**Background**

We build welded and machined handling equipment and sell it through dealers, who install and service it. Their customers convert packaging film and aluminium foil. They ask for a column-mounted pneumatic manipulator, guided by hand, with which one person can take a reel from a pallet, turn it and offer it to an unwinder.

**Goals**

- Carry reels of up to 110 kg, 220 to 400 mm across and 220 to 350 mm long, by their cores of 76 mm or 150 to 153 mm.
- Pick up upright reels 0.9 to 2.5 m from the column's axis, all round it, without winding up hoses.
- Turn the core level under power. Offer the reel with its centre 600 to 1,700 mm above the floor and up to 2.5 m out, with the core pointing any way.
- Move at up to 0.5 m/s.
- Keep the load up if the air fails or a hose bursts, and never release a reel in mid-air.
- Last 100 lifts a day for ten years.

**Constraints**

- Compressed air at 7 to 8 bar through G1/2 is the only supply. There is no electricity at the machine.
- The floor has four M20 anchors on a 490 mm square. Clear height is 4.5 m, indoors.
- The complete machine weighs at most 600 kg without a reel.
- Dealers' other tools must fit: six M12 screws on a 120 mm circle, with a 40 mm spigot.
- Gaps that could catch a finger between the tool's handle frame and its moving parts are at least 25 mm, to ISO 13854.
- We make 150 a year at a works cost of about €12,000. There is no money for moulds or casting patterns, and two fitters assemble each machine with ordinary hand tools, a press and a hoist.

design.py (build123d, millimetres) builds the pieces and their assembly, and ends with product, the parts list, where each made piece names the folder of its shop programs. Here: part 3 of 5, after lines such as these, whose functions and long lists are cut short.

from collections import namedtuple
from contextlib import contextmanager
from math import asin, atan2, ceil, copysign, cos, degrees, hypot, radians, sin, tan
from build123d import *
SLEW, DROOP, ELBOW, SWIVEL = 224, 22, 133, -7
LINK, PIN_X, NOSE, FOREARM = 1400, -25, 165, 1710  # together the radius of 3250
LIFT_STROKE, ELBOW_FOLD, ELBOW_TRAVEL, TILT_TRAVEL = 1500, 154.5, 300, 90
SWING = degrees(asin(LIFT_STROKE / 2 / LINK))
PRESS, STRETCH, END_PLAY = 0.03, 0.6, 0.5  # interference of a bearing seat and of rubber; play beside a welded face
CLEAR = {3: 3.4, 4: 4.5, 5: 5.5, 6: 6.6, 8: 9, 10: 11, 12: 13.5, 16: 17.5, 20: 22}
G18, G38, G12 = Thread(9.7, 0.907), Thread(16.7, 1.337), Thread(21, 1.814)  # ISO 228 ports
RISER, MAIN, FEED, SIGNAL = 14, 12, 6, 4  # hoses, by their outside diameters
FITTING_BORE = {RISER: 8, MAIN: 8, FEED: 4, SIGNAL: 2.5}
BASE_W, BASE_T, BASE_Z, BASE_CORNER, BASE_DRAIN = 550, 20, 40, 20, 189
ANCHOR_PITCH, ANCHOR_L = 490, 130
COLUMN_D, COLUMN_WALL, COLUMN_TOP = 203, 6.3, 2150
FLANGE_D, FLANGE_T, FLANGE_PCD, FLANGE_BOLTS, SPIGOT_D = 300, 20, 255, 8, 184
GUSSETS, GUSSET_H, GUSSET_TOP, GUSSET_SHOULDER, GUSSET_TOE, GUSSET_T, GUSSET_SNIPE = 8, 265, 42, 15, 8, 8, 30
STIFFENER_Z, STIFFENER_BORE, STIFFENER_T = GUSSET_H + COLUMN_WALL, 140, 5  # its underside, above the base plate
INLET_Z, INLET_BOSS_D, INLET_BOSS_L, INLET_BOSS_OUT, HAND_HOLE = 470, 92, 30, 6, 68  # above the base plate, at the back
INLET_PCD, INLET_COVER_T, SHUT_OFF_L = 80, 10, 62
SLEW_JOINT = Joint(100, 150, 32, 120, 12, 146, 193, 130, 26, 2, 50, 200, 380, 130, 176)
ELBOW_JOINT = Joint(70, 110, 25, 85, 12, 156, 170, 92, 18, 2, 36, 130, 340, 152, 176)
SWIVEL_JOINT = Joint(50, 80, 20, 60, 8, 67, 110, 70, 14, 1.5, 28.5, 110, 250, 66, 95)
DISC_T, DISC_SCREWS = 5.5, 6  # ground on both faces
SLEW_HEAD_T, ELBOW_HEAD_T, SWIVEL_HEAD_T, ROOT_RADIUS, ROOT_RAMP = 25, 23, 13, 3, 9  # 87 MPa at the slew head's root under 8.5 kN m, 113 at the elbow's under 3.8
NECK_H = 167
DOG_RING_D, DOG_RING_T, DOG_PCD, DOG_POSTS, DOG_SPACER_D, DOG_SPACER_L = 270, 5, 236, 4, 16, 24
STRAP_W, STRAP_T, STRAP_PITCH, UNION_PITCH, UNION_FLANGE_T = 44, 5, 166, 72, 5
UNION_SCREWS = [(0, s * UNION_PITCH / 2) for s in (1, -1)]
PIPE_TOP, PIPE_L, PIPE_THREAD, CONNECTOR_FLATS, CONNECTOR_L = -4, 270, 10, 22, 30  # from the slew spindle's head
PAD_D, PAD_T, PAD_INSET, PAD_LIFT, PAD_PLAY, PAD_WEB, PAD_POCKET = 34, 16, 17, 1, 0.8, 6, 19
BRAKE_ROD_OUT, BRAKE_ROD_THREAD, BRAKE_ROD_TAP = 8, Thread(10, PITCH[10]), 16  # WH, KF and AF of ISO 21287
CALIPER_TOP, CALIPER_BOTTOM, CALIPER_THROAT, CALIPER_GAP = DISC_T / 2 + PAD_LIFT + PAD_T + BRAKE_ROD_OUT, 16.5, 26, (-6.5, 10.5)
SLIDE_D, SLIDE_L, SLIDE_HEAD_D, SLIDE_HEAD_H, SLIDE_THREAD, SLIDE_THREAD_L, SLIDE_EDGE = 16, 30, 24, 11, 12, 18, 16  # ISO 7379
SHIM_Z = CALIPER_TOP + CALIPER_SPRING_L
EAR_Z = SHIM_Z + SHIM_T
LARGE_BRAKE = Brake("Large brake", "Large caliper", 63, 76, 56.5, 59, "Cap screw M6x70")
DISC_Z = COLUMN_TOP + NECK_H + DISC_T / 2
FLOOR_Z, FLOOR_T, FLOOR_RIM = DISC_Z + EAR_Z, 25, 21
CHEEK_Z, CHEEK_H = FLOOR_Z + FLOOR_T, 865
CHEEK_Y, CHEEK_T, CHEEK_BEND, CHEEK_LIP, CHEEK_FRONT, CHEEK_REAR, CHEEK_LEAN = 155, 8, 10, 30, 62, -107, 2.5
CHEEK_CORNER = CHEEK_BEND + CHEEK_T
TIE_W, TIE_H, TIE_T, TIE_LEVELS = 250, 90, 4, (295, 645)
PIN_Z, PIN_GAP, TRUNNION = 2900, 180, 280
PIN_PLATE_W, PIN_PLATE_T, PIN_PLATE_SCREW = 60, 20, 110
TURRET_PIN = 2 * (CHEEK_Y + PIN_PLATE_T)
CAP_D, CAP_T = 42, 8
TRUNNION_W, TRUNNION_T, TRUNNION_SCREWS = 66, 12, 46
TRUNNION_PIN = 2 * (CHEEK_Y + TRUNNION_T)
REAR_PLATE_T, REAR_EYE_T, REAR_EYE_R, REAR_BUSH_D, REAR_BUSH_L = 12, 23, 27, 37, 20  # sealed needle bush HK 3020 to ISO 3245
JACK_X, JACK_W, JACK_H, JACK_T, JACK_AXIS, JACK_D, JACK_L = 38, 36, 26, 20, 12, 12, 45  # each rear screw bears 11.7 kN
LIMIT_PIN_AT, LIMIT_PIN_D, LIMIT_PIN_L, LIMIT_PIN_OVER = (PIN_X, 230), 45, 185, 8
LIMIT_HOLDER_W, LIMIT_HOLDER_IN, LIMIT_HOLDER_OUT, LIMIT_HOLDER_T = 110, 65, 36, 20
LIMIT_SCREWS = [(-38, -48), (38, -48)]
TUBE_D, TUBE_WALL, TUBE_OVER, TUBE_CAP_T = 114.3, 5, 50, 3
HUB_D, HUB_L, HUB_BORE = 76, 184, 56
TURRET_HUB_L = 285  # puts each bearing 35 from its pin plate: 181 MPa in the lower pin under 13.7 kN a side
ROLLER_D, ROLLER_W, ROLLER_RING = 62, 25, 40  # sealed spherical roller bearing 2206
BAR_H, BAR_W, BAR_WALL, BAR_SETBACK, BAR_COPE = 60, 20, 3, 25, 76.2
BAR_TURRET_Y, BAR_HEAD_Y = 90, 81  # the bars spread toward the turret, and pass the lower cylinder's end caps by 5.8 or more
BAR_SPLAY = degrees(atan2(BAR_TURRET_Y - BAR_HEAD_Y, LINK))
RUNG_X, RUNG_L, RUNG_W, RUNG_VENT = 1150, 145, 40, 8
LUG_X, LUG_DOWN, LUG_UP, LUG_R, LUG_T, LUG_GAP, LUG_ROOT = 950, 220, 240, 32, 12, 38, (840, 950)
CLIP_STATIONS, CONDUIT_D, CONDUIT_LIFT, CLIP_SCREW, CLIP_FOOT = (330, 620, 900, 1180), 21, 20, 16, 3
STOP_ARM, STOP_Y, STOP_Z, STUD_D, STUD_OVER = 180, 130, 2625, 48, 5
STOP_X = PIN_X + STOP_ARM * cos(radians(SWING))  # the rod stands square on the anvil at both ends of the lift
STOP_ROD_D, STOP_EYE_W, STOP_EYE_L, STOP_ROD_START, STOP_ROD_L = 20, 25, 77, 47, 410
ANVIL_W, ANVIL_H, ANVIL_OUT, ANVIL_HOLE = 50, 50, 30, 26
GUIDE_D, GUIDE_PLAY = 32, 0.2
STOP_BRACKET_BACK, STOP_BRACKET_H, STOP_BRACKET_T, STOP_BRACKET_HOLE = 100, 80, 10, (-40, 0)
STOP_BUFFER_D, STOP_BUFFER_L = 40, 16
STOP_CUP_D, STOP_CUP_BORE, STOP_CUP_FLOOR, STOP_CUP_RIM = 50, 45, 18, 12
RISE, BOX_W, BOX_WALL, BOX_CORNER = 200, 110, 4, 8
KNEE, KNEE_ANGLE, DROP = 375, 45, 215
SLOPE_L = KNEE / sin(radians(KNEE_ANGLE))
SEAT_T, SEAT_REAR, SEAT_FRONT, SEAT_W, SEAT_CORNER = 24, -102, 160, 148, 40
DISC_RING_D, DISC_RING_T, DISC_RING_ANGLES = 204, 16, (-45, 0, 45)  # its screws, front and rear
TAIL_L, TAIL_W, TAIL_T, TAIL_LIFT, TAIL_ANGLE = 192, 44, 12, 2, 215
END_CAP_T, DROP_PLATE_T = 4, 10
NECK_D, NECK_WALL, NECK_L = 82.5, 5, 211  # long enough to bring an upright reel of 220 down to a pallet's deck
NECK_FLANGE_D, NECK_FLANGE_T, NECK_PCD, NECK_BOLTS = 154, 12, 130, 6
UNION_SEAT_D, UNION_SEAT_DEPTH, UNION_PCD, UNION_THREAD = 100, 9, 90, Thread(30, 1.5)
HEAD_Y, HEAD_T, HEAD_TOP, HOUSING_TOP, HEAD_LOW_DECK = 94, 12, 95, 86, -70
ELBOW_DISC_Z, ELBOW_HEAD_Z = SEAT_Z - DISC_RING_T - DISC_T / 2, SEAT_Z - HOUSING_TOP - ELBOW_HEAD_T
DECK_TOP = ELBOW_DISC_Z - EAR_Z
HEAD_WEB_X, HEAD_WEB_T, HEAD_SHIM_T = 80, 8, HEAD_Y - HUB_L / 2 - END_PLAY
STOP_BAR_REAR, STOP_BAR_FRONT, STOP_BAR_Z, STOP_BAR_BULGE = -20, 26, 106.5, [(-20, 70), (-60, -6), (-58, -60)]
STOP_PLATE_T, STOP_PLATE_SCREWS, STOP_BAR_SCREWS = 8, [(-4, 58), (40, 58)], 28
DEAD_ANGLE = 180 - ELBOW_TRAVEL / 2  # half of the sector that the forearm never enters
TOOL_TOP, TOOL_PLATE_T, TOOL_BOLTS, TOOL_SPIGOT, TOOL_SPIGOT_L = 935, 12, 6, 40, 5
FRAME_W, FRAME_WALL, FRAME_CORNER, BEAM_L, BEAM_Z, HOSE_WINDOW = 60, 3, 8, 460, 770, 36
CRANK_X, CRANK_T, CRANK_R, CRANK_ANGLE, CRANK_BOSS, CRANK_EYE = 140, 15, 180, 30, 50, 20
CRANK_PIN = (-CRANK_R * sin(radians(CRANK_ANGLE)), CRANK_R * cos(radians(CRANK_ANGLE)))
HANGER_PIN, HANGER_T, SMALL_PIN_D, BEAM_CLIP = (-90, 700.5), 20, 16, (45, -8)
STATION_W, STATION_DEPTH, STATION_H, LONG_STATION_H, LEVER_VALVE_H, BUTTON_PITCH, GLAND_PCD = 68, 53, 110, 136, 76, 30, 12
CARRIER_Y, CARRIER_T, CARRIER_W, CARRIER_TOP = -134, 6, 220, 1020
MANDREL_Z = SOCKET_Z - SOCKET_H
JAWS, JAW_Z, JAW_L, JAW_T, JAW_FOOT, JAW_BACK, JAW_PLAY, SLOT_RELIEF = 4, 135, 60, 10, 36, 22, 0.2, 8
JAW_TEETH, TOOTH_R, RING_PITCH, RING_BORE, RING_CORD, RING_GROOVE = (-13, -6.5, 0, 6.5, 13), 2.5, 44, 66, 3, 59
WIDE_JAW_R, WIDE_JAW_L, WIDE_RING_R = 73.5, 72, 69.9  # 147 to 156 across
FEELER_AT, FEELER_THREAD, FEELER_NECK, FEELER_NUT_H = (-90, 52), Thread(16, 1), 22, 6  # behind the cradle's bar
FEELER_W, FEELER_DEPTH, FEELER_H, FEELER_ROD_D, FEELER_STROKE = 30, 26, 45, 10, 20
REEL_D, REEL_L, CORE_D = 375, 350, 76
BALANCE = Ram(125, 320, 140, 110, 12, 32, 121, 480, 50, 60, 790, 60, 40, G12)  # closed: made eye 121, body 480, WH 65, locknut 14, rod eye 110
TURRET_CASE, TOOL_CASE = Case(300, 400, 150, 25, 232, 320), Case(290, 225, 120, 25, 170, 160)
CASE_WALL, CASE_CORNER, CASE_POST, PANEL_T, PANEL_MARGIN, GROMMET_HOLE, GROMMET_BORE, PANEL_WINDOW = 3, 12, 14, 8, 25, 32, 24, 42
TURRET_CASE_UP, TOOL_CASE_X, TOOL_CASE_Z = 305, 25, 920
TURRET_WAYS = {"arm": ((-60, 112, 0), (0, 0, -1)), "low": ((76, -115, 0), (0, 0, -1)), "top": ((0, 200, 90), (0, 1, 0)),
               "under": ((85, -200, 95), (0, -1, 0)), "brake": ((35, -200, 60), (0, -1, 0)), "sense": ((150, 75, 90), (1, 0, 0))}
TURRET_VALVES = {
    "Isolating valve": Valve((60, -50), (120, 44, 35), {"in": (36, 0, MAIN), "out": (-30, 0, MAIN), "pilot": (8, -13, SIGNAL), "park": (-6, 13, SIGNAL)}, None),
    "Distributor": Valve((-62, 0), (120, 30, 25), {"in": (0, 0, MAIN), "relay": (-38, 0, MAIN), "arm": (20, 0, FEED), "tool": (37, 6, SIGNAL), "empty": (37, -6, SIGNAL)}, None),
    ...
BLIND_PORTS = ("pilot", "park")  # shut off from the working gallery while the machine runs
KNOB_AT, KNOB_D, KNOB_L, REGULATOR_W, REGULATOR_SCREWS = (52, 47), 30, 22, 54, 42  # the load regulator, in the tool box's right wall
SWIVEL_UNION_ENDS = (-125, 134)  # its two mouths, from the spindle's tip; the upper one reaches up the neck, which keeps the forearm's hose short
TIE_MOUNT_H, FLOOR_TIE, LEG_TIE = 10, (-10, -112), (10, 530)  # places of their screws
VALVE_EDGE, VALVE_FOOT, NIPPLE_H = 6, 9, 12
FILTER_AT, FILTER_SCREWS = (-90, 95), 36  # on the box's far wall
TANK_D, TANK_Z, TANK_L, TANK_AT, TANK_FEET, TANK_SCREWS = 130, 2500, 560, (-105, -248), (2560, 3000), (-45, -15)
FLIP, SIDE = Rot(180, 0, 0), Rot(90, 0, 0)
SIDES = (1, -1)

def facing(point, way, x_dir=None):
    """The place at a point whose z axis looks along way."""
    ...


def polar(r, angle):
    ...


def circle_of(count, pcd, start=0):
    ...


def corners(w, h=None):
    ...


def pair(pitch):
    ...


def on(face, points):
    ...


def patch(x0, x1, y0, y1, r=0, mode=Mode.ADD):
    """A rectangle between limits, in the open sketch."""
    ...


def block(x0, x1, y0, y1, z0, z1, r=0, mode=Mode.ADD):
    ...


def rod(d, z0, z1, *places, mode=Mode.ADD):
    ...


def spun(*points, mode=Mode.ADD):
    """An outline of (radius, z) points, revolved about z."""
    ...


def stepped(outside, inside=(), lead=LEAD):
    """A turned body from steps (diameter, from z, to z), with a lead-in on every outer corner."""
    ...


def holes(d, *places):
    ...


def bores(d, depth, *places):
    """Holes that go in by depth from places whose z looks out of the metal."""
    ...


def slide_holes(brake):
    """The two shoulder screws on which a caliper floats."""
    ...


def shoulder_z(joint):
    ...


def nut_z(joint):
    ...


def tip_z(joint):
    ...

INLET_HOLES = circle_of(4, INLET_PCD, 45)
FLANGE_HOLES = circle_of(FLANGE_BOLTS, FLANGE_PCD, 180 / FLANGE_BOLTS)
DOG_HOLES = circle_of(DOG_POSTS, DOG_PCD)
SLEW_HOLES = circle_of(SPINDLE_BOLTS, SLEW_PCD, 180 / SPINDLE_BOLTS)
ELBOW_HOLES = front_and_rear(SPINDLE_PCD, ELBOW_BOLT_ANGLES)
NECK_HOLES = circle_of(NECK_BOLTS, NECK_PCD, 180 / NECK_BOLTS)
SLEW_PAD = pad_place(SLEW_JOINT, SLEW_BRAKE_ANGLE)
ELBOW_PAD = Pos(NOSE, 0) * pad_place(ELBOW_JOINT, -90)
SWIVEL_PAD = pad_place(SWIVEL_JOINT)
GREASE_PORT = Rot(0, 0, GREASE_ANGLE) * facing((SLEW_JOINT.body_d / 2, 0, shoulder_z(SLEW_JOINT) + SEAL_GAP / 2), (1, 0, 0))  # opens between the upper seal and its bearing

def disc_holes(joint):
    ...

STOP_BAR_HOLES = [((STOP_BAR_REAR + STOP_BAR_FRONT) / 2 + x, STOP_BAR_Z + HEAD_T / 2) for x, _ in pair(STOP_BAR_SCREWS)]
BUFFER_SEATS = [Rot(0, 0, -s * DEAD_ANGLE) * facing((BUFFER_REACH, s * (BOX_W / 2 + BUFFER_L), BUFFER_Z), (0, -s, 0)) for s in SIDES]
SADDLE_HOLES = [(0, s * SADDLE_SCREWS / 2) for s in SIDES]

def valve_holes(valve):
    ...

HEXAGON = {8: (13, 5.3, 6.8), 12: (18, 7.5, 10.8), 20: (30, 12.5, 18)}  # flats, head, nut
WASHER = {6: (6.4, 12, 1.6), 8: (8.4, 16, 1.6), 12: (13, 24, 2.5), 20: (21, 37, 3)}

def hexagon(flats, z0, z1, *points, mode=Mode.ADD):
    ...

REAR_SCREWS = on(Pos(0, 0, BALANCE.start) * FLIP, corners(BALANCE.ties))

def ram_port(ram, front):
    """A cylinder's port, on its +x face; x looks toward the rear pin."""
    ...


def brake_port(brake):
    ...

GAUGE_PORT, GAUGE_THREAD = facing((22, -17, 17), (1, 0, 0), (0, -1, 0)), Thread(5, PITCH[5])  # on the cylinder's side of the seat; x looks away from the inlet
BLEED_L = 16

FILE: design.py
def make_tap_fitting():
    """Should its tube burst, the orifice lets the locked arm sink by no more than 14 mm a second."""
    with BuildPart() as tap:
        rod(GAUGE_THREAD.d, -5, 0)
        hexagon(SIGNAL + 6, 0, 5)
        rod(SIGNAL + 5, 0, NIPPLE_H)
        bores(FITTING_BORE[SIGNAL], NIPPLE_H, Pos(0, 0, NIPPLE_H))
        Hole(0.25)
    return tap.part


def make_port_plug():
    with BuildPart() as plug:
        rod(GAUGE_THREAD.d, -5, 0)
        hexagon(8, 0, 3)
    return plug.part


FEELER_PORTS = on(Pos(0, 0, FEELER_H + NIPPLE_H), pair(FEELER_W / 2))


def make_feeler_valve():
    """z = 0 on its lug. It passes air only while a reel's face holds the plunger in, and vents its outlet otherwise."""
    with BuildPart() as valve:
        block(-FEELER_W / 2, FEELER_W / 2, -FEELER_DEPTH / 2, FEELER_DEPTH / 2, 0, FEELER_H, 3)
        rod(FEELER_THREAD.d, -FEELER_NECK, 0)
        rod(SIGNAL + 5, -NIPPLE_H, 0, *FEELER_PORTS)
        rod(FEELER_ROD_D + 0.06, -FEELER_NECK, FEELER_STROKE + 5, mode=Mode.SUBTRACT)
        bores(FITTING_BORE[SIGNAL], NIPPLE_H + 10, *FEELER_PORTS)
        block(-10, 10, -3, 3, FEELER_H - 13, FEELER_H - 7, mode=Mode.SUBTRACT)
    return valve.part


def make_feeler_plunger():
    tip = MANDREL_Z + FRAME_W / 2
    with BuildPart() as plunger:
        stepped([(FEELER_ROD_D, tip, FEELER_STROKE), (FEELER_ROD_D + 4, tip, tip + 8)], lead=1)
    return plunger.part


def make_feeler_nut():
    with BuildPart() as nut:
        hexagon(22, 0, FEELER_NUT_H)
        Hole(FEELER_THREAD.d / 2)
    return nut.part


def make_shut_off_valve():
    """Its stub passes the inlet cover and takes the riser; a padlock goes through its handle."""
    middle = SHUT_OFF_L / 2
    with BuildPart() as valve:
        rod(G12.d, -INLET_COVER_T - NIPPLE_H, 0)
        hexagon(32, 0, SHUT_OFF_L)
        rod(14, -28, 30, Pos(0, 0, middle) * SIDE)  # spindle above, silencer below
        block(-9, 9, 28, 32, middle - 12, SHUT_OFF_L + 40)
        bores(7, 6, facing((0, 33, middle + 20), (0, 1, 0)))
        bores(G12.d, 12, Pos(0, 0, SHUT_OFF_L))
        Hole(FITTING_BORE[RISER] / 2)
    return valve.part


KNOB_SEAT = facing((TOOL_CASE.w / 2, *KNOB_AT), (1, 0, 0), (0, 1, 0))
REGULATOR_PORTS = [facing((s * 12, REGULATOR_W / 2 + NIPPLE_H, -36), (0, 1, 0)) for s in SIDES]
REGULATOR_HOLES = on(Pos(0, 0, -CASE_WALL), pair(REGULATOR_SCREWS))


def make_load_regulator():
    """z = 0 on the outside of the box. The operator turns its knob to the reel's weight, between stops for the lightest and the heaviest."""
    half = REGULATOR_W / 2
    with BuildPart() as regulator:
        block(-half, half, -half, half, -46, -CASE_WALL, 4)
        stepped([(KNOB_D, -CASE_WALL - 2, KNOB_L)], lead=2)
        rod(4, 6, KNOB_L, *circle_of(10, KNOB_D + 2), mode=Mode.SUBTRACT)
        rod(SIGNAL + 5, -NIPPLE_H, 0, *REGULATOR_PORTS)
        bores(FITTING_BORE[SIGNAL], half + NIPPLE_H, *REGULATOR_PORTS)
        block(-16, 16, -4, 4, -40, -32, mode=Mode.SUBTRACT)
        bores(5, 12, *REGULATOR_HOLES)
    return regulator.part


def make_silencer():
    with BuildPart() as silencer:
        rod(G12.d, -8, 0)
        hexagon(24, 0, 5)
        spun((0, 5), (10, 5), (8, 16), (0, 16))
    return silencer.part


SLEW_OUTLET = facing((-34, 0, 40), (-1, 0, 0))


def make_slew_rotor():
    """z = 0 on the spindle's head."""
    with BuildPart() as rotor:
        stepped([(24, PIPE_TOP - PIPE_THREAD, -1), (20, -2, 32), (28, 8, 20)])
        rod(G38.d, PIPE_TOP - PIPE_THREAD, PIPE_TOP + 2, mode=Mode.SUBTRACT)
        Hole(5)
    return rotor.part


def make_slew_stator():
    with BuildPart() as stator:
        with BuildSketch():
            SlotOverall(UNION_PITCH + 18, 58, rotation=90)
        extrude(amount=UNION_FLANGE_T)
        rod(44, 0, 50)
        rod(MAIN + 5, -20, 0, SLEW_OUTLET)
        for d, z0, z1 in ((20.06, 0, 33), (28.06, 7.97, 20.03), (10, 0, 45)):
            rod(d, z0, z1, mode=Mode.SUBTRACT)
        bores(FITTING_BORE[MAIN], -SLEW_OUTLET.position.X, SLEW_OUTLET)
        holes(CLEAR[5], *UNION_SCREWS)
    return stator.part


def make_standpipe():
    with BuildPart() as pipe:
        stepped([(G38.d, -PIPE_L, 0)], [(12, -PIPE_L, 0)])
    return pipe.part


def make_pipe_connector():
    with BuildPart() as connector:
        hexagon(CONNECTOR_FLATS, 6 - CONNECTOR_L, 0)
        rod(RISER + 5, -CONNECTOR_L, 0)
        bores(G38.d, PIPE_THREAD + 2, Pos())
        Hole(FITTING_BORE[RISER] / 2)
    return connector.part

def make_swivel_rotor():
    """z = 0 at the spindle's tip, +z into the spindle; a socket spanner reaches its hexagon through the tool flange."""
    with BuildPart() as rotor:
        stepped([(UNION_THREAD.d, 0, 14), (26, 0, SWIVEL_UNION_ENDS[1] - 16), (38, -3, 0), (28, -78, 0), (36, -24, -14)])
        hexagon(19, SWIVEL_UNION_ENDS[1] - 16, SWIVEL_UNION_ENDS[1])
    return rotor.part


def make_swivel_stator():
    seat = UNION_SEAT_DEPTH - SWIVEL_JOINT.length - tip_z(SWIVEL_JOINT)
    with BuildPart() as stator:
        stepped([(UNION_SEAT_D - 0.4, seat - 4, seat), (56, -88, seat), (26, SWIVEL_UNION_ENDS[0], seat)], [(28.06, -79, seat), (36.06, -24.03, -13.97)])
        holes(CLEAR[4], *pair(UNION_PCD))
    return stator.part


def nipples(x, y, *hoses):
    """A port's fittings, one for each hose, in rows about its middle."""
    columns, pitch = ceil(len(hoses) ** 0.5), max(hoses) + 5.5
    rows = ceil(len(hoses) / columns)
    return [((x + (k % columns - (columns - 1) / 2) * pitch, y + (k // columns - (rows - 1) / 2) * pitch), hose) for k, hose in enumerate(hoses)]


def make_valve(valve):
    """A valve block with two feet and push-in fittings on top; in the turret's valves a gallery joins the working ports."""
    length, width, height = valve.size
    with BuildPart() as body:
        block(-length / 2, length / 2, -8, 8, 0, VALVE_FOOT, 3)
        block(2 * VALVE_EDGE - length / 2, length / 2 - 2 * VALVE_EDGE, -width / 2, width / 2, 0, height, 3)
        for name, port in valve.ports.items():
            for at, hose in nipples(*port):
                rod(hose + 5, height, height + NIPPLE_H, at)
                rod(FITTING_BORE[hose], height - 3 if name in BLIND_PORTS else height / 2, height + NIPPLE_H, at, mode=Mode.SUBTRACT)
        if valve in TURRET_VALVES.values():
            xs, ys, _ = zip(*[port for name, port in valve.ports.items() if name not in BLIND_PORTS])
            block(min(xs) - 5, max(xs) + 5, min(ys) - 5, max(ys) + 5, height / 2 - 5, height / 2 + 5, 4, Mode.SUBTRACT)
        if valve.knob:
            x, y, d, h = valve.knob
            rod(d, height, height + h, (x, y))
        holes(CLEAR[5], *pair(length - 2 * VALVE_EDGE))
    return body.part


FILTER_PORTS = [facing((s * 40, -22, 30), (0, -1, 0)) for s in SIDES]
FILTER_TAP = facing((-40, 22, 30), (0, 1, 0))  # on the inlet, ahead of the non-return valve


def make_filter_regulator():
    """Its back lies on z = 0; y is up."""
    upright = Pos(0, 0, 30) * Rot(-90, 0, 0)
    with BuildPart() as unit:
        block(-27, 27, -25, 25, 0, 58, 5)
        rod(44, -110, 0, upright)
        rod(12, -122, 0, upright)
        rod(38, 0, 75, upright)
        rod(40, 58, 74)
        rod(20, -50, 50, Pos(0, 0, 30) * Rot(0, 90, 0))
        rod(MAIN + 5, -22, 0, *FILTER_PORTS)
        rod(SIGNAL + 5, -22, 0, FILTER_TAP)
        bores(FITTING_BORE[SIGNAL], 22, FILTER_TAP)
        bores(FITTING_BORE[MAIN], 22, *FILTER_PORTS)
        rod(10, -46, 46, Pos(0, 0, 30) * Rot(0, 90, 0), mode=Mode.SUBTRACT)
        bores(6, 14, *on(FLIP, pair(FILTER_SCREWS)))
    return unit.part


TANK_CROWN = Pos(*TANK_AT, TANK_Z + TANK_L + 8)
TANK_PORTS = [facing((TANK_AT[0] + s * 28, TANK_AT[1], TANK_Z - 14), (0, 0, -1)) for s in SIDES]


def make_reservoir():
    """A 7 litre receiver on two feet, drawn in the turret's coordinates."""
    with BuildPart() as tank:
        for wall, mode in ((0, Mode.ADD), (2.5, Mode.SUBTRACT)):
            with BuildSketch(Plane(Pos(*TANK_AT, TANK_Z) * SIDE)):
                patch(0, TANK_D / 2 - wall, wall, TANK_L - wall)
                fillet(vertices().group_by(Axis.X)[-1], 28 - wall)
            revolve(axis=Axis((*TANK_AT, 0), (0, 0, 1)), mode=mode)
        for z in TANK_FEET:
            block(TANK_AT[0] - 2, TANK_SCREWS[1] + 12, -CHEEK_Y - 4, -CHEEK_Y, z - 15, z + 15)
            block(TANK_AT[0] - 2, TANK_AT[0] + 2, TANK_AT[1] + TANK_D / 2 - 1, -CHEEK_Y, z - 15, z + 15)
            bores(CLEAR[6], 4, *[facing((x, -CHEEK_Y, z), (0, 1, 0)) for x in TANK_SCREWS])
        rod(18, -16, 0, *TANK_PORTS)
        bores(FITTING_BORE[MAIN], 20, *TANK_PORTS)
        hexagon(14, TANK_Z - 16, TANK_Z, TANK_AT)  # drain cock
        rod(26, -10, 0, TANK_CROWN)
        bores(G38.d, 12, TANK_CROWN)
    return tank.part


def make_safety_valve():
    with BuildPart() as valve:
        stepped([(G38.d, -8, 0), (18, 0, 40), (12, 40, 48)], [(8, -8, 4)])
        hexagon(20, 0, 8)
        holes(5, Pos(0, 0, 16) * SIDE)
    return valve.part


def lid_holes(case):
    return corners(case.w - 2 * CASE_POST, case.h - 2 * CASE_POST)


def tray(case, depth):
    """An open box with a post in each corner."""
    w, h = case.w / 2, case.h / 2
    block(-w, w, -h, h, 0, depth, CASE_CORNER)
    fillet(edges().group_by(Axis.Z)[0], CASE_WALL)
    with BuildSketch(Plane.XY.offset(CASE_WALL)) as room:
        Rectangle(case.w - 2 * CASE_WALL, case.h - 2 * CASE_WALL)
        with Locations(*corners(case.w, case.h)):
            RectangleRounded(3 * CASE_POST, 3 * CASE_POST, 7, mode=Mode.SUBTRACT)
    extrude(room.sketch, depth, mode=Mode.SUBTRACT)


FILTER_SEAT = facing((TURRET_CASE.w / 2, *FILTER_AT), (1, 0, 0), (0, 0, -1))


def make_case(case, ways):
    with BuildPart() as box:
        tray(case, case.depth - case.lid)
        bores(5, 14, *on(Pos(0, 0, case.depth - case.lid), lid_holes(case)))
        holes(CLEAR[6], *corners(case.screws_x, case.screws_y))
        bores(GROMMET_HOLE, CASE_WALL, *[facing(*way) for way in ways.values()])
        if case is TURRET_CASE:
            bores(CLEAR[6], CASE_WALL, *on(FILTER_SEAT, pair(FILTER_SCREWS)))
        else:
            bores(KNOB_D + 1, CASE_WALL, KNOB_SEAT)
            bores(CLEAR[5], CASE_WALL, *on(KNOB_SEAT, pair(REGULATOR_SCREWS)))
    return box.part


def make_lid(case):
    with BuildPart() as lid:
        tray(case, case.lid)
        with Locations(*on(FLIP, lid_holes(case))):
            CounterBoreHole(CLEAR[5] / 2, 5.5, 6)
    return lid.part


GLAND_HOLES = [(0, 0), *circle_of(8, GLAND_PCD)]  # a way for each tube


def button_places(count):
    return [Pos(0, ((count - 1) / 2 - k) * BUTTON_PITCH, STATION_DEPTH) for k in range(count)]


def station_port(height, end):
    return facing((0, end * (height / 2 + 8), 24), (0, end, 0))


def make_station(height, count):
    """A box of 3/2 button valves for 22 mm heads, with a conduit gland at each end; the tubes of the stations below pass through it."""
    with BuildPart() as box:
        block(-STATION_W / 2, STATION_W / 2, -height / 2, height / 2, 0, STATION_DEPTH, 7)
        fillet(edges().group_by(Axis.Z)[-1], 3)
        rod(26, -8, 0, station_port(height, 1), station_port(height, -1))
        holes(SIGNAL, *on(station_port(height, 1), GLAND_HOLES))
        bores(22, 14, *button_places(count))
        bores(7, 3, *on(Pos(0, 0, STATION_DEPTH), corners(STATION_W - 18, height - 18)))
        bores(5, 14, *on(FLIP, SADDLE_HOLES))
    return box.part


def make_button():
    with BuildPart() as button:
        stepped([(22, -12, 0), (28, 0, 8), (23, 0, 11)], lead=1)
    return button.part


def make_lever_valve(height):
    """In a housing with two conduit glands: three tubes end on the valve, the others pass on."""
    with BuildPart() as valve:
        block(-20, 20, -height / 2, height / 2, 0, 40, 4)
        rod(26, -8, 0, station_port(height, 1), station_port(height, -1))
        spun((0, 40), (15, 40), (15, 46), (8, 52), (3.5, 54), (3.5, 58), (5.5, 60), (5.5, 70), (0, 72))
        rod(14, -30, 30, *[Pos(0, y, 22) * Rot(0, 90, 0) for y in (-16, 16)])  # exhaust throttles
        holes(SIGNAL, *on(station_port(height, 1), GLAND_HOLES))
        bores(5, 14, *on(FLIP, SADDLE_HOLES))
    return valve.part


def make_return_ring():
    with BuildPart() as ring:
        Torus((RING_BORE + RING_CORD) / 2, RING_CORD / 2)
    return ring.part


def make_wide_return_ring():
    """Stretched 13%, straight from jaw to jaw."""
    with BuildPart() as ring:
        with BuildLine() as path:
            FilletPolyline(*[(Rot(0, 0, 360 * k / JAWS) * Pos(WIDE_RING_R, s * (JAW_T / 2 + 1))).position for k in range(JAWS) for s in (-1, 1)], radius=RING_CORD, close=True)
        with BuildSketch(Plane(path.wire() @ 0, z_dir=path.wire() % 0)):
            Circle(RING_CORD / 2)
        sweep(path=path.wire())
    return ring.part


def make_reel():
    with BuildPart() as reel:
        stepped([(REEL_D, 0, REEL_L)], [(CORE_D, 0, REEL_L)], 2)
    return reel.part


# ================================================================ where the links stand
def spot(at, *p):
    return tuple((at * Pos(*p)).position if p else at.position)


def heading(at, *way):
    return tuple((at * Pos(*way)).position - at.position)


def between(a, b, across):
    """The place at a whose z looks at b, with y along across; and the distance."""
    run = Vector(b) - Vector(a)
    return facing(a, run, Vector(across).cross(run)), run.length


def upper_link(lift):
    return TURRET * Pos(PIN_X, 0, PIN_Z) * Rot(0, -lift, 0)


def stop_rod(lift):
    return between(spot(upper_link(lift), STOP_ARM, STOP_Y, 0), spot(TURRET, STOP_X, STOP_Y, STOP_Z), ACROSS)


WORLD = Location()
TURRET = Rot(0, 0, SLEW)
ACROSS = heading(TURRET, 0, 1, 0)
SLEW_MOUTH = Pos(0, 0, COLUMN_TOP + NECK_H)
UPPER = upper_link(-DROOP)
LOWER = Pos(0, 0, -PIN_GAP) * UPPER
HEAD = UPPER * Pos(LINK, 0, 0) * Rot(0, -DROOP, 0)
ELBOW_MOUTH = HEAD * Pos(NOSE, 0, HOUSING_TOP) * Rot(0, 0, ELBOW)
BEAM = ELBOW_MOUTH * Pos(0, 0, RISE - HOUSING_TOP)
SLOPE = BEAM * Pos(FOREARM - KNEE, 0, 0) * Rot(0, KNEE_ANGLE, 0)
DROP_END = BEAM * Pos(FOREARM, 0, -KNEE - DROP)
WRIST = DROP_END * Pos(0, 0, -DROP_PLATE_T - NECK_L - NECK_FLANGE_T)
SWIVEL_MOUTH = WRIST * Pos(0, 0, -SWIVEL_JOINT.length) * FLIP
TOOL = WRIST * Rot(0, 0, SWIVEL) * Pos(0, 0, -SWIVEL_JOINT.length - DISC_T / 2 - EAR_Z - TOOL_TOP)
TILT_AXIS = heading(TOOL, 1, 0, 0)
MANDREL = TOOL * Pos(0, 0, MANDREL_Z) * FLIP
BACKWARD = facing((0, 0, 0), (-1, 0, 0), (0, -1, 0))
CROSSWISE = facing((0, 0, 0), (1, 0, 0), (0, 1, 0))
TURRET_BACK = TURRET * Pos(CHEEK_REAR, 0, CHEEK_Z) * Rot(0, CHEEK_LEAN, 0) * Pos(-CHEEK_CORNER, 0, 0) * BACKWARD
TURRET_BOX = TURRET_BACK * Pos(0, TURRET_CASE_UP)
TOOL_BOX = TOOL * Pos(TOOL_CASE_X, CARRIER_Y - CARRIER_T, TOOL_CASE_Z) * SIDE
STOP_ROD, STOP_REACH = stop_rod(-DROOP)
STOP_TIP, STOP_NUT = STOP_ROD_START + STOP_ROD_L, HEXAGON[STOP_ROD_D][2]
BALANCERS = {
    "push": between(spot(TURRET, PIN_X, 0, PIN_Z - TRUNNION), spot(UPPER, LUG_X, 0, -LUG_DOWN), ACROSS),
    "pull": between(spot(TURRET, PIN_X, 0, PIN_Z + TRUNNION), spot(UPPER, LUG_X, 0, LUG_UP), ACROSS),
}
TILTERS = {name: between(spot(TOOL, s * CRANK_X, *HANGER_PIN), spot(TOOL, s * CRANK_X, *CRANK_PIN), TILT_AXIS) for name, s in (("left", -1), ("right", 1))}
BRAKES = {
    "slew": TURRET * Pos(0, 0, DISC_Z) * SLEW_PAD,
    "elbow": HEAD * Pos(0, 0, ELBOW_DISC_Z) * ELBOW_PAD * FLIP,
    "swivel": TOOL * Pos(0, 0, TOOL_TOP + EAR_Z) * SWIVEL_PAD * FLIP,
}
INLET = facing((0, COLUMN_D / 2 + INLET_BOSS_OUT, BASE_Z + BASE_T + INLET_Z), (0, 1, 0), (-1, 0, 0))
WORKS_ELBOW = INLET * Pos(0, 0, INLET_COVER_T + SHUT_OFF_L) * Rot(0, 0, -127)

# ================================================================ the order of assembly: each copy with its place, body and joins
PLACES, BODIES, JOINS, BENCH = {}, {"column": []}, [], [[]]
ABOVE, BELOW = (0, 0, 1), (0, 0, -1)


def enter(piece, body, at):
    PLACES.setdefault(piece, []).append(at)
    BODIES.setdefault(body, []).append(f"{piece}-{len(PLACES[piece])}")
    return BODIES[body][-1]


def fit(piece, body, places, way=ABOVE, travel=80, **joins):
    """Puts copies in, from a way given in their own coordinates, and joins each to the copies named."""
    names, steps = [], {}
    for at in places if isinstance(places, list) else [places]:
        names.append(enter(piece, body, at))
        steps.setdefault(tuple(round(c, 7) + 0 for c in heading(at, *way)), []).append(names[-1])
        JOINS.extend([names[-1], other, how] for how, others in joins.items() for other in others)
    BENCH[-1].extend({"put": put, "from": source, "travel": travel} for source, put in steps.items())
    return names


def fit_washered(screw, washer, body, places, travel=80):
    fit(washer, body, places, travel=travel)
    fit(screw, body, [at * Pos(0, 0, WASHER[int(washer.split("M")[1])][2]) for at in places], travel=travel)


def fit_unit(fixed, moving, way, travel):
    """Puts in both parts (piece, body, place) of a bought unit; the way is in the first one's coordinates."""
    names = [enter(*fixed), enter(*moving)]
    BENCH[-1].append({"put": names, "from": heading(fixed[2], *way), "travel": travel})
    return names


def by_path(at, *moves):
    """The last step comes in by several straight moves."""
    BENCH[-1][-1] = {"put": BENCH[-1][-1]["put"], "path": [heading(at, *move) for move in moves]}


def fit_round(piece, body, face, points, travel):
    """Screws of a flange that come in from the side, then go home."""
    for x, y in points:
        fit(piece, body, face * Pos(x, y))
        by_path(face, (0, 0, travel), tuple(Vector(x, y).normalized() * 400))


@contextmanager
def group(name, at=WORLD, way=ABOVE, travel=300, **more):
    """What is fitted inside is built aside, then put in as one."""
    BENCH.append([])
    yield
    steps = BENCH.pop()
    BENCH[-1] += [{"group": name, "steps": steps}, {"put": ["@" + name], "from": heading(at, *way), "travel": travel, **more}]


def flanks(at, y):
    """The two places at +y and -y that look outward; their y is up."""
    return [at * facing((0, s * y, 0), (0, s, 0), (-s, 0, 0)) for s in SIDES]


def plates(at, y, t):
    """Two like plates that stand along x, with their inner faces at +y and -y."""
    return [at * Pos(0, y + t, 0) * SIDE, at * Pos(0, -y, 0) * SIDE]


def cross_plates(x, t):
    """Two like plates of the tool that stand along y, with their inner faces at +x and -x."""
    return [TOOL * Pos(x, 0, 0) * CROSSWISE, TOOL * Pos(-x - t, 0, 0) * CROSSWISE]


def tool_flanks(x, *points):
    return [TOOL * facing((s * x, y, z), (s, 0, 0), (0, s, 0)) for s in SIDES for y, z in points]


def fit_bearings(name, joint, mouth, fixed, turning, housing, ends=("head", "nut")):
    """A bearing and its seal at each end named. The cone at the spindle's head is pressed on, the one at its nut slides."""
    faces = {"head": mouth * Pos(0, 0, shoulder_z(joint)), "nut": mouth * Pos(0, 0, -joint.span) * FLIP}
    for end in ends:
        cup, cone = fit_unit((f"{name} bearing cup", fixed, faces[end]), (f"{name} bearing cone", turning, faces[end]), ABOVE, 100)
        JOINS.append([cup, *housing, "press"])
        fit(f"{name} seal", fixed, faces[end] * Pos(0, 0, -shoulder_z(joint)), press=housing)
        if end == "head":
            JOINS.append([cone, f"{name} spindle-1", "press"])


def lock_spindle(name, joint, mouth, body):
    fit(f"{name} sleeve", body, mouth * Pos(0, 0, -joint.span) * FLIP)
    fit(f"{name} locknut", body, mouth * Pos(0, 0, nut_z(joint)) * FLIP)


def fit_brake(name, body, brake, elbow_turn=90):
    """The caliper floats on two shoulder screws, so the piston's force reaches both pads; springs set it back against their heads, and shims place these."""
    at, caliper, piston = BRAKES[name], f"{name} caliper", f"{name} brake piston"
    seat = at * Pos(0, 0, CALIPER_TOP)
    with group(caliper, at, (1, 0, 0), 130):
        fit("Fixed pad", caliper, at * Pos(0, 0, -DISC_T / 2 - PAD_PLAY) * FLIP, BELOW, glue=fit(brake.caliper, caliper, at))
    fit("Caliper shim", body, on(at * Pos(0, 0, SHIM_Z), slide_holes(brake)), (1, 0, 0), 40)
    fit("Caliper spring", body, on(seat, slide_holes(brake)), (1, 0, 0), 40)
    fit("Shoulder screw", body, on(at * Pos(0, 0, SHIM_Z - SLIDE_L) * FLIP, slide_holes(brake)), travel=70)
    with group(f"{name} brake cylinder", at, travel=60):
        fit_unit((f"{brake.name} cylinder", caliper, seat), (f"{brake.name} piston", piston, seat), ABOVE, 60)
        fit("Brake pad", piston, at * Pos(0, 0, DISC_T / 2 + PAD_LIFT), BELOW)
        fit("Button screw M10x20", piston, seat * Pos(0, 0, -BRAKE_ROD_OUT - PAD_WEB) * FLIP)  # it only draws the pad back: 3 N m, with threadlocker
    fit(brake.screw, caliper, on(seat * Pos(0, 0, brake.height), corners(brake.ties)), travel=75)
    fit("Quick exhaust", caliper, seat * brake_port(brake) * Rot(0, 0, elbow_turn), travel=12)


def bar_place(side):
    return LOWER * Pos(0, side * BAR_TURRET_Y, 0) * Rot(0, 0, -side * BAR_SPLAY)


def fit_hubs(link, body, welds):
    return [fit(hub, body, link * Pos(x, 0, 0) * SIDE, travel=TURRET_HUB_L, weld=welds) for hub, x in (("Turret hub", 0), ("Link hub", LINK))]


def fit_link_bearings(link, body, hubs):
    for x, hub, length, pin_body in zip((0, LINK), hubs, (TURRET_HUB_L, HUB_L), ("turret", "head")):
        for at in flanks(link * Pos(x, 0, 0), length / 2 - ROLLER_W):
            outer, _ = fit_unit(("Link bearing outer", body, at), ("Link bearing inner", pin_body, at), ABOVE, 40)
            JOINS.append([outer, *hub, "press"])


def fit_caps(body, at, length):
    fit("Pin cap", body, flanks(at, length / 2), travel=20)
    fit("Flat screw M10x25", body, flanks(at, length / 2 + CAP_T), travel=28)


def fit_box(name, case, valves, ways, at, body):
    with group(f"{name.lower()} box", at, travel=200):
        shell = fit(f"{name} box", body, at)
        fit("Grommet", body, [at * facing(*way) for way in ways.values()], travel=20, snap=shell)
        if case is TURRET_CASE:
            fit("Filter regulator", body, at * FILTER_SEAT)
            fit_washered("Cap screw M6x16", "Washer M6", body, on(at * FILTER_SEAT * Pos(0, 0, -CASE_WALL) * FLIP, pair(FILTER_SCREWS)), travel=20)
    fit(f"{name} panel", body, at * Pos(0, 0, CASE_WALL), travel=case.depth)
    fit_washered("Cap screw M6x20", "Washer M6", body, on(at * Pos(0, 0, CASE_WALL + PANEL_T), corners(case.screws_x, case.screws_y)), travel=case.depth)
    for piece, valve in valves.items():
        fit(piece, body, at * Pos(*valve.at, CASE_WALL + PANEL_T), travel=case.depth)
        fit("Cap screw M5x16", body, [at * Pos(0, 0, CASE_WALL + PANEL_T + VALVE_FOOT) * hole for hole in valve_holes(valve)], travel=case.depth)


def fit_lid(name, case, at, body):
    fit(f"{name} lid", body, at * Pos(0, 0, case.depth) * FLIP, BELOW)
    fit("Cap screw M5x30", body, on(at * Pos(0, 0, case.depth - 6), lid_holes(case)), travel=40)


def fit_tie_mount(body, hole):
    fit("Tie mount", body, hole * Pos(-CLIP_SCREW, 0), travel=20)
    fit("Cap screw M3x8", body, hole * Pos(0, 0, CLIP_FOOT), travel=20)


def jaw_place(mandrel, k):
    return mandrel * Rot(0, 0, 360 * k / JAWS) * Pos(0, JAW_T / 2, JAW_Z) * SIDE


def build_column():
    fit("Anchor stud", "column", on(Pos(0, 0, ANCHOR_L), corners(ANCHOR_PITCH)))
    fit("Nut M20", "column", on(Pos(0, 0, BASE_Z - HEXAGON[20][2]), corners(ANCHOR_PITCH)), travel=ANCHOR_L)  # these level the column
    foot = Pos(0, 0, BASE_Z + BASE_T)
    with group("column weldment"):  # MAG fillet welds, here and in all frames
        tube = fit("Column tube", "column", foot)
        fit("Column stiffener", "column", foot * Pos(0, 0, STIFFENER_Z), BELOW, 320, weld=tube)
        base = fit("Base plate", "column", Pos(0, 0, BASE_Z), BELOW, weld=tube)
        gussets = [foot * Rot(0, 0, 360 * k / GUSSETS) * Pos(COLUMN_D / 2, GUSSET_T / 2) * SIDE for k in range(GUSSETS)]
        fit("Gusset", "column", gussets[::2], (1, 0, 0), 320, weld=base + tube)
        fit("Corner gusset", "column", gussets[1::2], (1, 0, 0), 320, weld=base + tube)
        fit("Inlet boss", "column", INLET * Pos(0, 0, -INLET_BOSS_L), weld=tube)
        fit("Column flange", "column", Pos(0, 0, COLUMN_TOP - FLANGE_T), weld=tube)
    fit("Washer M20", "column", on(foot, corners(ANCHOR_PITCH)))
    fit("Nut M20", "column", on(foot * Pos(0, 0, WASHER[20][2]), corners(ANCHOR_PITCH)))


def fit_inlet():
    """The riser came down with the slew unit. It is drawn out of the hand hole and plugged before the cover goes on."""
    face = INLET * Pos(0, 0, INLET_COVER_T)
    with group("air inlet", INLET, travel=80):
        fit("Inlet cover", "column", INLET)
        fit("Shut-off valve", "column", face)
        fit("Inlet elbow", "column", WORKS_ELBOW)
    fit("Cap screw M6x20", "column", on(face, INLET_HOLES))


def build_turret():
    floor_top, pin = TURRET * Pos(0, 0, CHEEK_Z), TURRET * Pos(PIN_X, 0, PIN_Z - PIN_GAP)
    floor = fit("Turret floor", "turret", TURRET * Pos(0, 0, FLOOR_Z))
    near = fit("Near cheek", "turret", floor_top * Pos(0, CHEEK_Y) * SIDE, (0, 1, 0), weld=floor)
    far = fit("Far cheek", "turret", floor_top * Rot(0, 0, 180) * Pos(0, CHEEK_Y) * SIDE, (0, 1, 0), weld=floor)
    fit("Turret tie", "turret", [TURRET_BACK * Pos(0, v, -CHEEK_T - TIE_T) for v in TIE_LEVELS], (0, 1, 0), CHEEK_H, weld=near + far)
    for face, cheek in zip(flanks(pin, CHEEK_Y), (near, far)):
        fit("Jack lug", "turret", [face * facing((s * JACK_X, 0, 0), (s, 0, 0), (0, s, 0)) for s in SIDES], (0, 1, 0), weld=cheek)
    anvil = fit("Stop anvil", "turret", TURRET * Pos(STOP_X, CHEEK_Y - ANVIL_W / 2, STOP_Z), (1, 0, 0), weld=near)
    fit("Stop bracket", "turret", TURRET * Pos(STOP_X, CHEEK_Y + STOP_BRACKET_T, STOP_Z) * SIDE, BELOW, weld=near + anvil)
    fit("Slew spindle", "turret", TURRET * SLEW_MOUTH)
    by_path(TURRET, (0, 0, 270), (300, 0, 0))
    fit("Cap screw M12x45", "turret", on(floor_top * Pos(0, 0, SLEW_HEAD_T), SLEW_HOLES), travel=55)


def build_slew_unit():
    j = SLEW_JOINT
    crown, under = Pos(0, 0, CHEEK_Z + SLEW_HEAD_T), SLEW_MOUTH * Pos(0, 0, -j.length) * FLIP
    with group("slew unit"):
        housing = fit("Slew housing", "column", SLEW_MOUTH)
        fit("Slew foot", "column", Pos(0, 0, COLUMN_TOP), BELOW, weld=housing)
        level = Pos(0, 0, COLUMN_TOP + FLANGE_T)
        for _ in range(2):
            fit("Dog spacer", "column", on(level, DOG_HOLES), travel=NECK_H)
            fit("Dog ring", "column", level * Pos(0, 0, DOG_SPACER_L), travel=NECK_H)
            level = level * Pos(0, 0, DOG_SPACER_L + DOG_RING_T)
        fit("Cap screw M8x70", "column", on(level, DOG_HOLES), travel=NECK_H)
        fit("Grease nipple", "column", SLEW_MOUTH * GREASE_PORT, travel=20)
        fit_bearings("Slew", j, SLEW_MOUTH, "column", "turret", housing)
        fit("Slew disc", "column", SLEW_MOUTH)
        fit("Flat screw M6x16", "column", on(SLEW_MOUTH * Pos(0, 0, DISC_T), disc_holes(j)))
        with group("turret weldment"):
            build_turret()
        lock_spindle("Slew", j, SLEW_MOUTH, "turret")
        fit("Union strap", "column", under)
        fit("Cap screw M6x16", "column", on(under * Pos(0, 0, STRAP_T), pair(STRAP_PITCH)))
        with group("slew union"):
            fit_unit(("Slew union body", "turret", TURRET * crown), ("Slew union rotor", "column", crown), ABOVE, 80)
            fit("Standpipe", "column", crown * Pos(0, 0, PIPE_TOP), BELOW)
            fit("Pipe connector", "column", crown * Pos(0, 0, PIPE_TOP - PIPE_L + PIPE_THREAD), BELOW)
        by_path(TURRET, (0, 0, PIPE_L + 50), (300, 0, 0))
        fit("Cap screw M5x12", "turret", on(TURRET * crown * Pos(0, 0, UNION_FLANGE_T), UNION_SCREWS))
    fit_round("Cap screw M16x40", "column", Pos(0, 0, COLUMN_TOP - FLANGE_T) * FLIP, FLANGE_HOLES, 50)
    fit_inlet()
    fit_brake("slew", "turret", LARGE_BRAKE)
    fit_tie_mount("turret", TURRET * Pos(*FLOOR_TIE, CHEEK_Z))
    holder = TURRET * Pos(*LIMIT_PIN_AT, CHEEK_Z)
    with group("slew limit", holder, (0, 1, 0), 80):
        fit("Limit pin", "turret", holder, BELOW, weld=fit("Limit holder", "turret", holder))
    fit("Cap screw M12x45", "turret", on(holder * Pos(0, 0, LIMIT_HOLDER_T), LIMIT_SCREWS))


def build_links():
    """Their hubs are longer than the gap between the cheeks' lips, so both links are lowered in through the turret's open top."""
    guide = flanks(STOP_ROD * Pos(0, 0, STOP_REACH), CHEEK_Y - STOP_Y)[0]
    fit("Stop guide", "stop guide", guide)
    by_path(TURRET, (0, -90, 0), (300, 0, 0))
    fit("E-clip", "stop guide", guide * Pos(0, 0, STOP_BRACKET_T + GUIDE_PLAY), (-1, 0, 0), 25)
    with group("lower link", travel=CHEEK_H):
        rung = fit("Link rung", "lower link", LOWER * Pos(RUNG_X, 0, 0) * Rot(0, 0, 90))
        bars = [name for s in SIDES for name in fit("Link bar", "lower link", bar_place(s), (0, s, 0), weld=rung)]
        fit_link_bearings(LOWER, "lower link", fit_hubs(LOWER, "lower link", bars))
        clips = [bar_place(1) * Pos(x, 0, BAR_H / 2) for x in CLIP_STATIONS]
        fit("Conduit clip", "lower link", clips)
        fit("Cap screw M3x8", "lower link", [at * Pos(CLIP_SCREW, 0, CLIP_FOOT) for at in clips])
    fit("Turret spacer", "turret", flanks(LOWER * Rot(0, -DROOP, 0), TURRET_HUB_L / 2), (0, 1, 0), CHEEK_H)
    fit("Turret pin", "turret", LOWER * SIDE, BELOW, 380)
    fit_stop_rod()
    with group("upper link"):
        tube = fit("Link tube", "upper link", UPPER)
        hubs = fit_hubs(UPPER, "upper link", tube)
        fit("Link cap", "upper link", [UPPER * Pos(LINK + TUBE_OVER, 0, 0) * CROSSWISE, UPPER * Pos(-TUBE_OVER, 0, 0) * BACKWARD], weld=tube)
        fit("Push lug", "upper link", plates(UPPER, LUG_GAP / 2, LUG_T), (0, -1, 0), weld=tube)
        fit("Pull lug", "upper link", plates(UPPER, LUG_GAP / 2, LUG_T), (0, 1, 0), weld=tube)
        fit("Stop stud", "upper link", flanks(UPPER * Pos(STOP_ARM, 0, 0), 0)[0], travel=150, weld=tube)
        fit_link_bearings(UPPER, "upper link", hubs)
    by_path(TURRET, (20, 0, 0), (0, 0, CHEEK_H))
    pin = UPPER * Rot(0, -DROOP, 0)
    fit("Turret spacer", "turret", flanks(pin, TURRET_HUB_L / 2), (0, 1, 0), CHEEK_H)
    fit("Turret pin", "turret", UPPER * SIDE, BELOW, 380)
    fit("Pin plate", "turret", flanks(pin, CHEEK_Y))
    for face in flanks(pin, CHEEK_Y):
        fit("Washer M8", "turret", face * Pos(0, -PIN_PLATE_SCREW, PIN_PLATE_T))
        fit("Hex bolt M8x30", "turret", face * Pos(0, -PIN_PLATE_SCREW, PIN_PLATE_T + WASHER[8][2]))
        jacks = [face * facing((0, -PIN_GAP, JACK_AXIS), (s, 0, 0), (0, 1, 0)) for s in SIDES]
        fit("Nut M12", "turret", [at * Pos(0, 0, JACK_X + JACK_T) for at in jacks])
        fit("Jack screw", "turret", [at * Pos(0, 0, PIN_PLATE_W / 2 + JACK_L) for at in jacks])
    fit_caps("turret", UPPER, TURRET_PIN)
    fit_caps("turret", LOWER, TURRET_PIN)


def build_head():
    with group("head", HEAD, (1, 0, 0)):
        housing = fit("Elbow housing", "head", ELBOW_MOUTH)
        decks = fit("Lower deck", "head", HEAD * Pos(0, 0, HEAD_LOW_DECK), BELOW, weld=housing)
        decks += fit("Upper deck", "head", HEAD * Pos(0, 0, DECK_TOP - HEAD_T), weld=housing)
        web = fit("Head web", "head", HEAD * Pos(HEAD_WEB_X, 0, 0) * CROSSWISE, BELOW, weld=decks)
        for at, way in zip(plates(HEAD, HEAD_Y, HEAD_T), (BELOW, ABOVE)):
            fit("Head cheek", "head", at, way, weld=decks + web)
        fit_bearings("Elbow", ELBOW_JOINT, ELBOW_MOUTH, "head", "forearm", housing)
    for z in (0, -PIN_GAP):
        fit("Head shim", "head", plates(HEAD * Pos(0, 0, z), HUB_L / 2, HEAD_SHIM_T), (-1, 0, 0))
        fit("Head pin", "head", HEAD * Pos(0, 0, z) * SIDE, BELOW, 250)
        fit_caps("head", HEAD * Pos(0, 0, z), 2 * (HEAD_Y + HEAD_T))

def fit_elbow_stop():
    """It reaches over the disc, so it follows the forearm."""
    wedge = HEAD * Pos(NOSE, 0, STOP_BAR_Z + HEAD_T) * Rot(0, 0, ELBOW_FOLD + DEAD_ANGLE)
    for s, at, way in zip(SIDES, plates(HEAD, HEAD_Y + HEAD_T, STOP_PLATE_T), (BELOW, ABOVE)):
        y = s * (HEAD_Y + HEAD_T + STOP_PLATE_T)
        fit("Stop plate", "head", at, way)
        fit("Cap screw M8x20", "head", [HEAD * facing((x, y, z), (0, s, 0)) for x, z in STOP_PLATE_SCREWS], travel=30)
        if s > 0:
            with group("elbow stop", HEAD, (0, -1, 0)):
                fit("Buffer block", "head", wedge, weld=fit("Stop bar", "head", HEAD * Pos(0, 0, STOP_BAR_Z)))
                fit("Elbow buffer", "head", [wedge * seat for seat in BUFFER_SEATS])
        fit("Cap screw M6x20", "head", [HEAD * facing((x, y, z), (0, s, 0)) for x, z in STOP_BAR_HOLES], travel=30)


def fit_rear_eye(name):
    at, body = port_side(name), f"{name} barrel"
    eye = at * Pos(0, REAR_EYE_T / 2, 0) * SIDE
    with group(f"{name} rear eye", at, BELOW, 60):
        plate = fit("Rear plate", body, at * Pos(0, 0, BALANCE.start - REAR_PLATE_T))
        fit("Rear bush", body, eye * Pos(0, 0, (REAR_EYE_T - REAR_BUSH_L) / 2), press=fit("Rear eye", body, eye, (0, -1, 0), weld=plate))
    fit("Cap screw M12x30", body, [at * screw * Pos(0, 0, REAR_PLATE_T) for screw in REAR_SCREWS])


def build_balancers():
    for (name, (at, length)), s in zip(BALANCERS.items(), (-1, 1)):
        pivot, eye = TURRET * Pos(PIN_X, 0, PIN_Z + s * TRUNNION), at * Pos(0, 0, length)
        with group(f"{name} cylinder", at * Rot(0, -9 * s, 0), travel=800, turn={"at": spot(at), "axis": ACROSS, "angle": -9 * s}):
            fit_unit(("Balance cylinder", f"{name} barrel", port_side(name)), ("Balance rod", f"{name} rod", eye), ABOVE, 100)
            fit_rear_eye(name)
            port = port_side(name) * ram_port(BALANCE, name == "pull")
            fit("Blocking valve", f"{name} barrel", port)
            fit("Bleed valve", f"{name} barrel", port * GAUGE_PORT, travel=20)
            fit("Tap fitting" if name == "push" else "Port plug", f"{name} barrel", port * GAUGE_PORT * Pos(0, 0, BLEED_L), travel=20)
            fit("Silencer", f"{name} barrel", port_side(name) * ram_port(BALANCE, name == "push"))
        for face in flanks(pivot, REAR_EYE_T / 2 + END_PLAY):
            fit("Trunnion spacer", "turret", face)
            by_path(TURRET, (0, 0, s * 130), (0, copysign(75, -Vector(heading(face, *ABOVE)).dot(Vector(ACROSS))), 0), (-400, 0, 0))
        fit("Trunnion pin", "turret", pivot * SIDE, BELOW, 380)
        for face in flanks(pivot, CHEEK_Y):
            fit("Trunnion flange", "turret", face)
            fit("Cap screw M6x20", "turret", on(face * Pos(0, 0, TRUNNION_T), corners(TRUNNION_SCREWS)))
        fit_caps("turret", pivot, TRUNNION_PIN)
        fit("Lug pin", "upper link", eye * SIDE, BELOW, 150)
        fit_caps("upper link", eye, LUG_GAP + 2 * LUG_T)


def port_side(name):
    """The lower cylinder has its ports underneath, the upper one on top."""
    return BALANCERS[name][0] * Rot(0, 0, 180 if name == "pull" else 0)


def fit_stop_rod():
    """It stands in the anvil until the upper link is in. Each buffer lies in a threaded cup, which a nut locks."""
    low = stop_rod(-SWING)[1] - ANVIL_H / 2 - STOP_BUFFER_L
    with group("travel stop"):
        fit("Rod end", "stop rod", STOP_ROD)
        threaded = fit("Stop rod", "stop rod", STOP_ROD * Pos(0, 0, STOP_TIP))
        for z in (STOP_EYE_L, low - STOP_CUP_FLOOR - STOP_NUT):
            fit("Nut M20", "stop rod", STOP_ROD * Pos(0, 0, z), travel=STOP_ROD_L)
        fit("Buffer cup", "stop rod", STOP_ROD * Pos(0, 0, low), travel=STOP_ROD_L)
        fit("Stop buffer", "stop rod", STOP_ROD * Pos(0, 0, low), travel=STOP_ROD_L, press=threaded)
    by_path(STOP_ROD, (0, 0, -300), (0, 200, 0))


def finish_travel_stop():
    high = stop_rod(SWING)[1] + ANVIL_H / 2
    fit("Cap screw M20x55", "upper link", flanks(UPPER * Pos(STOP_ARM, 0, 0), STOP_Y + STOP_EYE_W / 2)[0])
    cup = high + STOP_BUFFER_L
    for piece, at, top, grips in (("Stop buffer", Pos(0, 0, high), high, ["Stop rod-1"]), ("Buffer cup", Pos(0, 0, cup) * FLIP, cup - STOP_CUP_RIM, []),
                                  ("Nut M20", Pos(0, 0, cup + STOP_CUP_FLOOR), cup + STOP_CUP_FLOOR, [])):
        fit(piece, "stop rod", STOP_ROD * at, press=grips)
        by_path(STOP_ROD, (0, 0, STOP_TIP + 1 - top), (-200, 0, 0))


def build_turret_air():
    fit_box("Turret", TURRET_CASE, TURRET_VALVES, TURRET_WAYS, TURRET_BOX, "turret")
    fit_tie_mount("turret", TURRET_BACK * Pos(0, TIE_LEVELS[1], -CHEEK_T) * Rot(0, 0, -90))
    fit("Reservoir", "turret", TURRET, (0, -1, 0), 200)
    fit("Cap screw M6x12", "turret", [TURRET * facing((x, -CHEEK_Y - 4, z), (0, -1, 0)) for x in TANK_SCREWS for z in TANK_FEET], travel=20)
    fit("Safety valve", "turret", TURRET * TANK_CROWN)


def build_forearm():
    under = BEAM * Pos(0, 0, -BOX_W / 2 - SEAT_T) * FLIP
    with group("forearm"):
        beam = fit("Forearm beam", "forearm", BEAM)
        slope = fit("Forearm slope", "forearm", SLOPE, (1, 0, 0), weld=beam)
        drop = fit("Forearm drop", "forearm", SLOPE * Pos(SLOPE_L, 0, 0) * Rot(0, KNEE_ANGLE, 0), (1, 0, 0), weld=slope)
        fit("Forearm cap", "forearm", BEAM * Pos(-BOX_W / 2, 0, 0) * BACKWARD, weld=beam)
        seat = fit("Forearm seat", "forearm", under * FLIP, BELOW, weld=beam)
        fit("Forearm tail", "forearm", under * FLIP * Pos(0, 0, TAIL_LIFT), (*polar(1, TAIL_ANGLE), 0), weld=seat)
        plate = fit("Drop plate", "forearm", DROP_END * FLIP, weld=drop)
        neck = fit("Neck", "forearm", DROP_END * Pos(0, 0, -DROP_PLATE_T) * FLIP, weld=plate)
        fit("Neck flange", "forearm", WRIST, BELOW, weld=neck)
        fit("Elbow spindle", "forearm", ELBOW_MOUTH, BELOW)
        fit("Hex bolt M12x35", "forearm", on(under * Pos(0, 0, ELBOW_HEAD_T), ELBOW_HOLES))
        fit("Disc ring", "forearm", under, travel=250)
        fit("Elbow disc", "forearm", under * Pos(0, 0, DISC_RING_T), travel=250)
        fit("Flat screw M6x35", "forearm", on(under * Pos(0, 0, DISC_RING_T + DISC_T), disc_holes(ELBOW_JOINT)))
    lock_spindle("Elbow", ELBOW_JOINT, ELBOW_MOUTH, "forearm")
    fit_elbow_stop()
    fit_brake("elbow", "head", LARGE_BRAKE)


def build_swivel():
    """The spindle is pressed in while the housing's far end is open: a tube 60 x 4 backs its cone, so the rollers take no force."""
    j = SWIVEL_JOINT
    tip = SWIVEL_MOUTH * Pos(0, 0, tip_z(j))
    with group("swivel", way=BELOW, travel=150):
        housing = fit("Swivel housing", "forearm", SWIVEL_MOUTH)
        fit_bearings("Swivel", j, SWIVEL_MOUTH, "forearm", "tool", housing, ["head"])
        fit("Swivel disc", "forearm", SWIVEL_MOUTH)
        fit("Flat screw M6x16", "forearm", on(SWIVEL_MOUTH * Pos(0, 0, DISC_T), disc_holes(j)))
        fit("Swivel spindle", "tool", SWIVEL_MOUTH * Rot(0, 0, -SWIVEL), travel=150)
        fit_bearings("Swivel", j, SWIVEL_MOUTH, "forearm", "tool", housing, ["nut"])
        lock_spindle("Swivel", j, SWIVEL_MOUTH, "tool")
        fit_unit(("Swivel union body", "forearm", tip), ("Swivel union rotor", "tool", tip), BELOW, 80)
        fit("Cap screw M4x12", "forearm", on(SWIVEL_MOUTH * Pos(0, 0, UNION_SEAT_DEPTH - j.length - 4) * FLIP, pair(UNION_PCD)), travel=120)
    fit_round("Cap screw M10x25", "forearm", WRIST * Pos(0, 0, NECK_FLANGE_T), NECK_HOLES, 40)
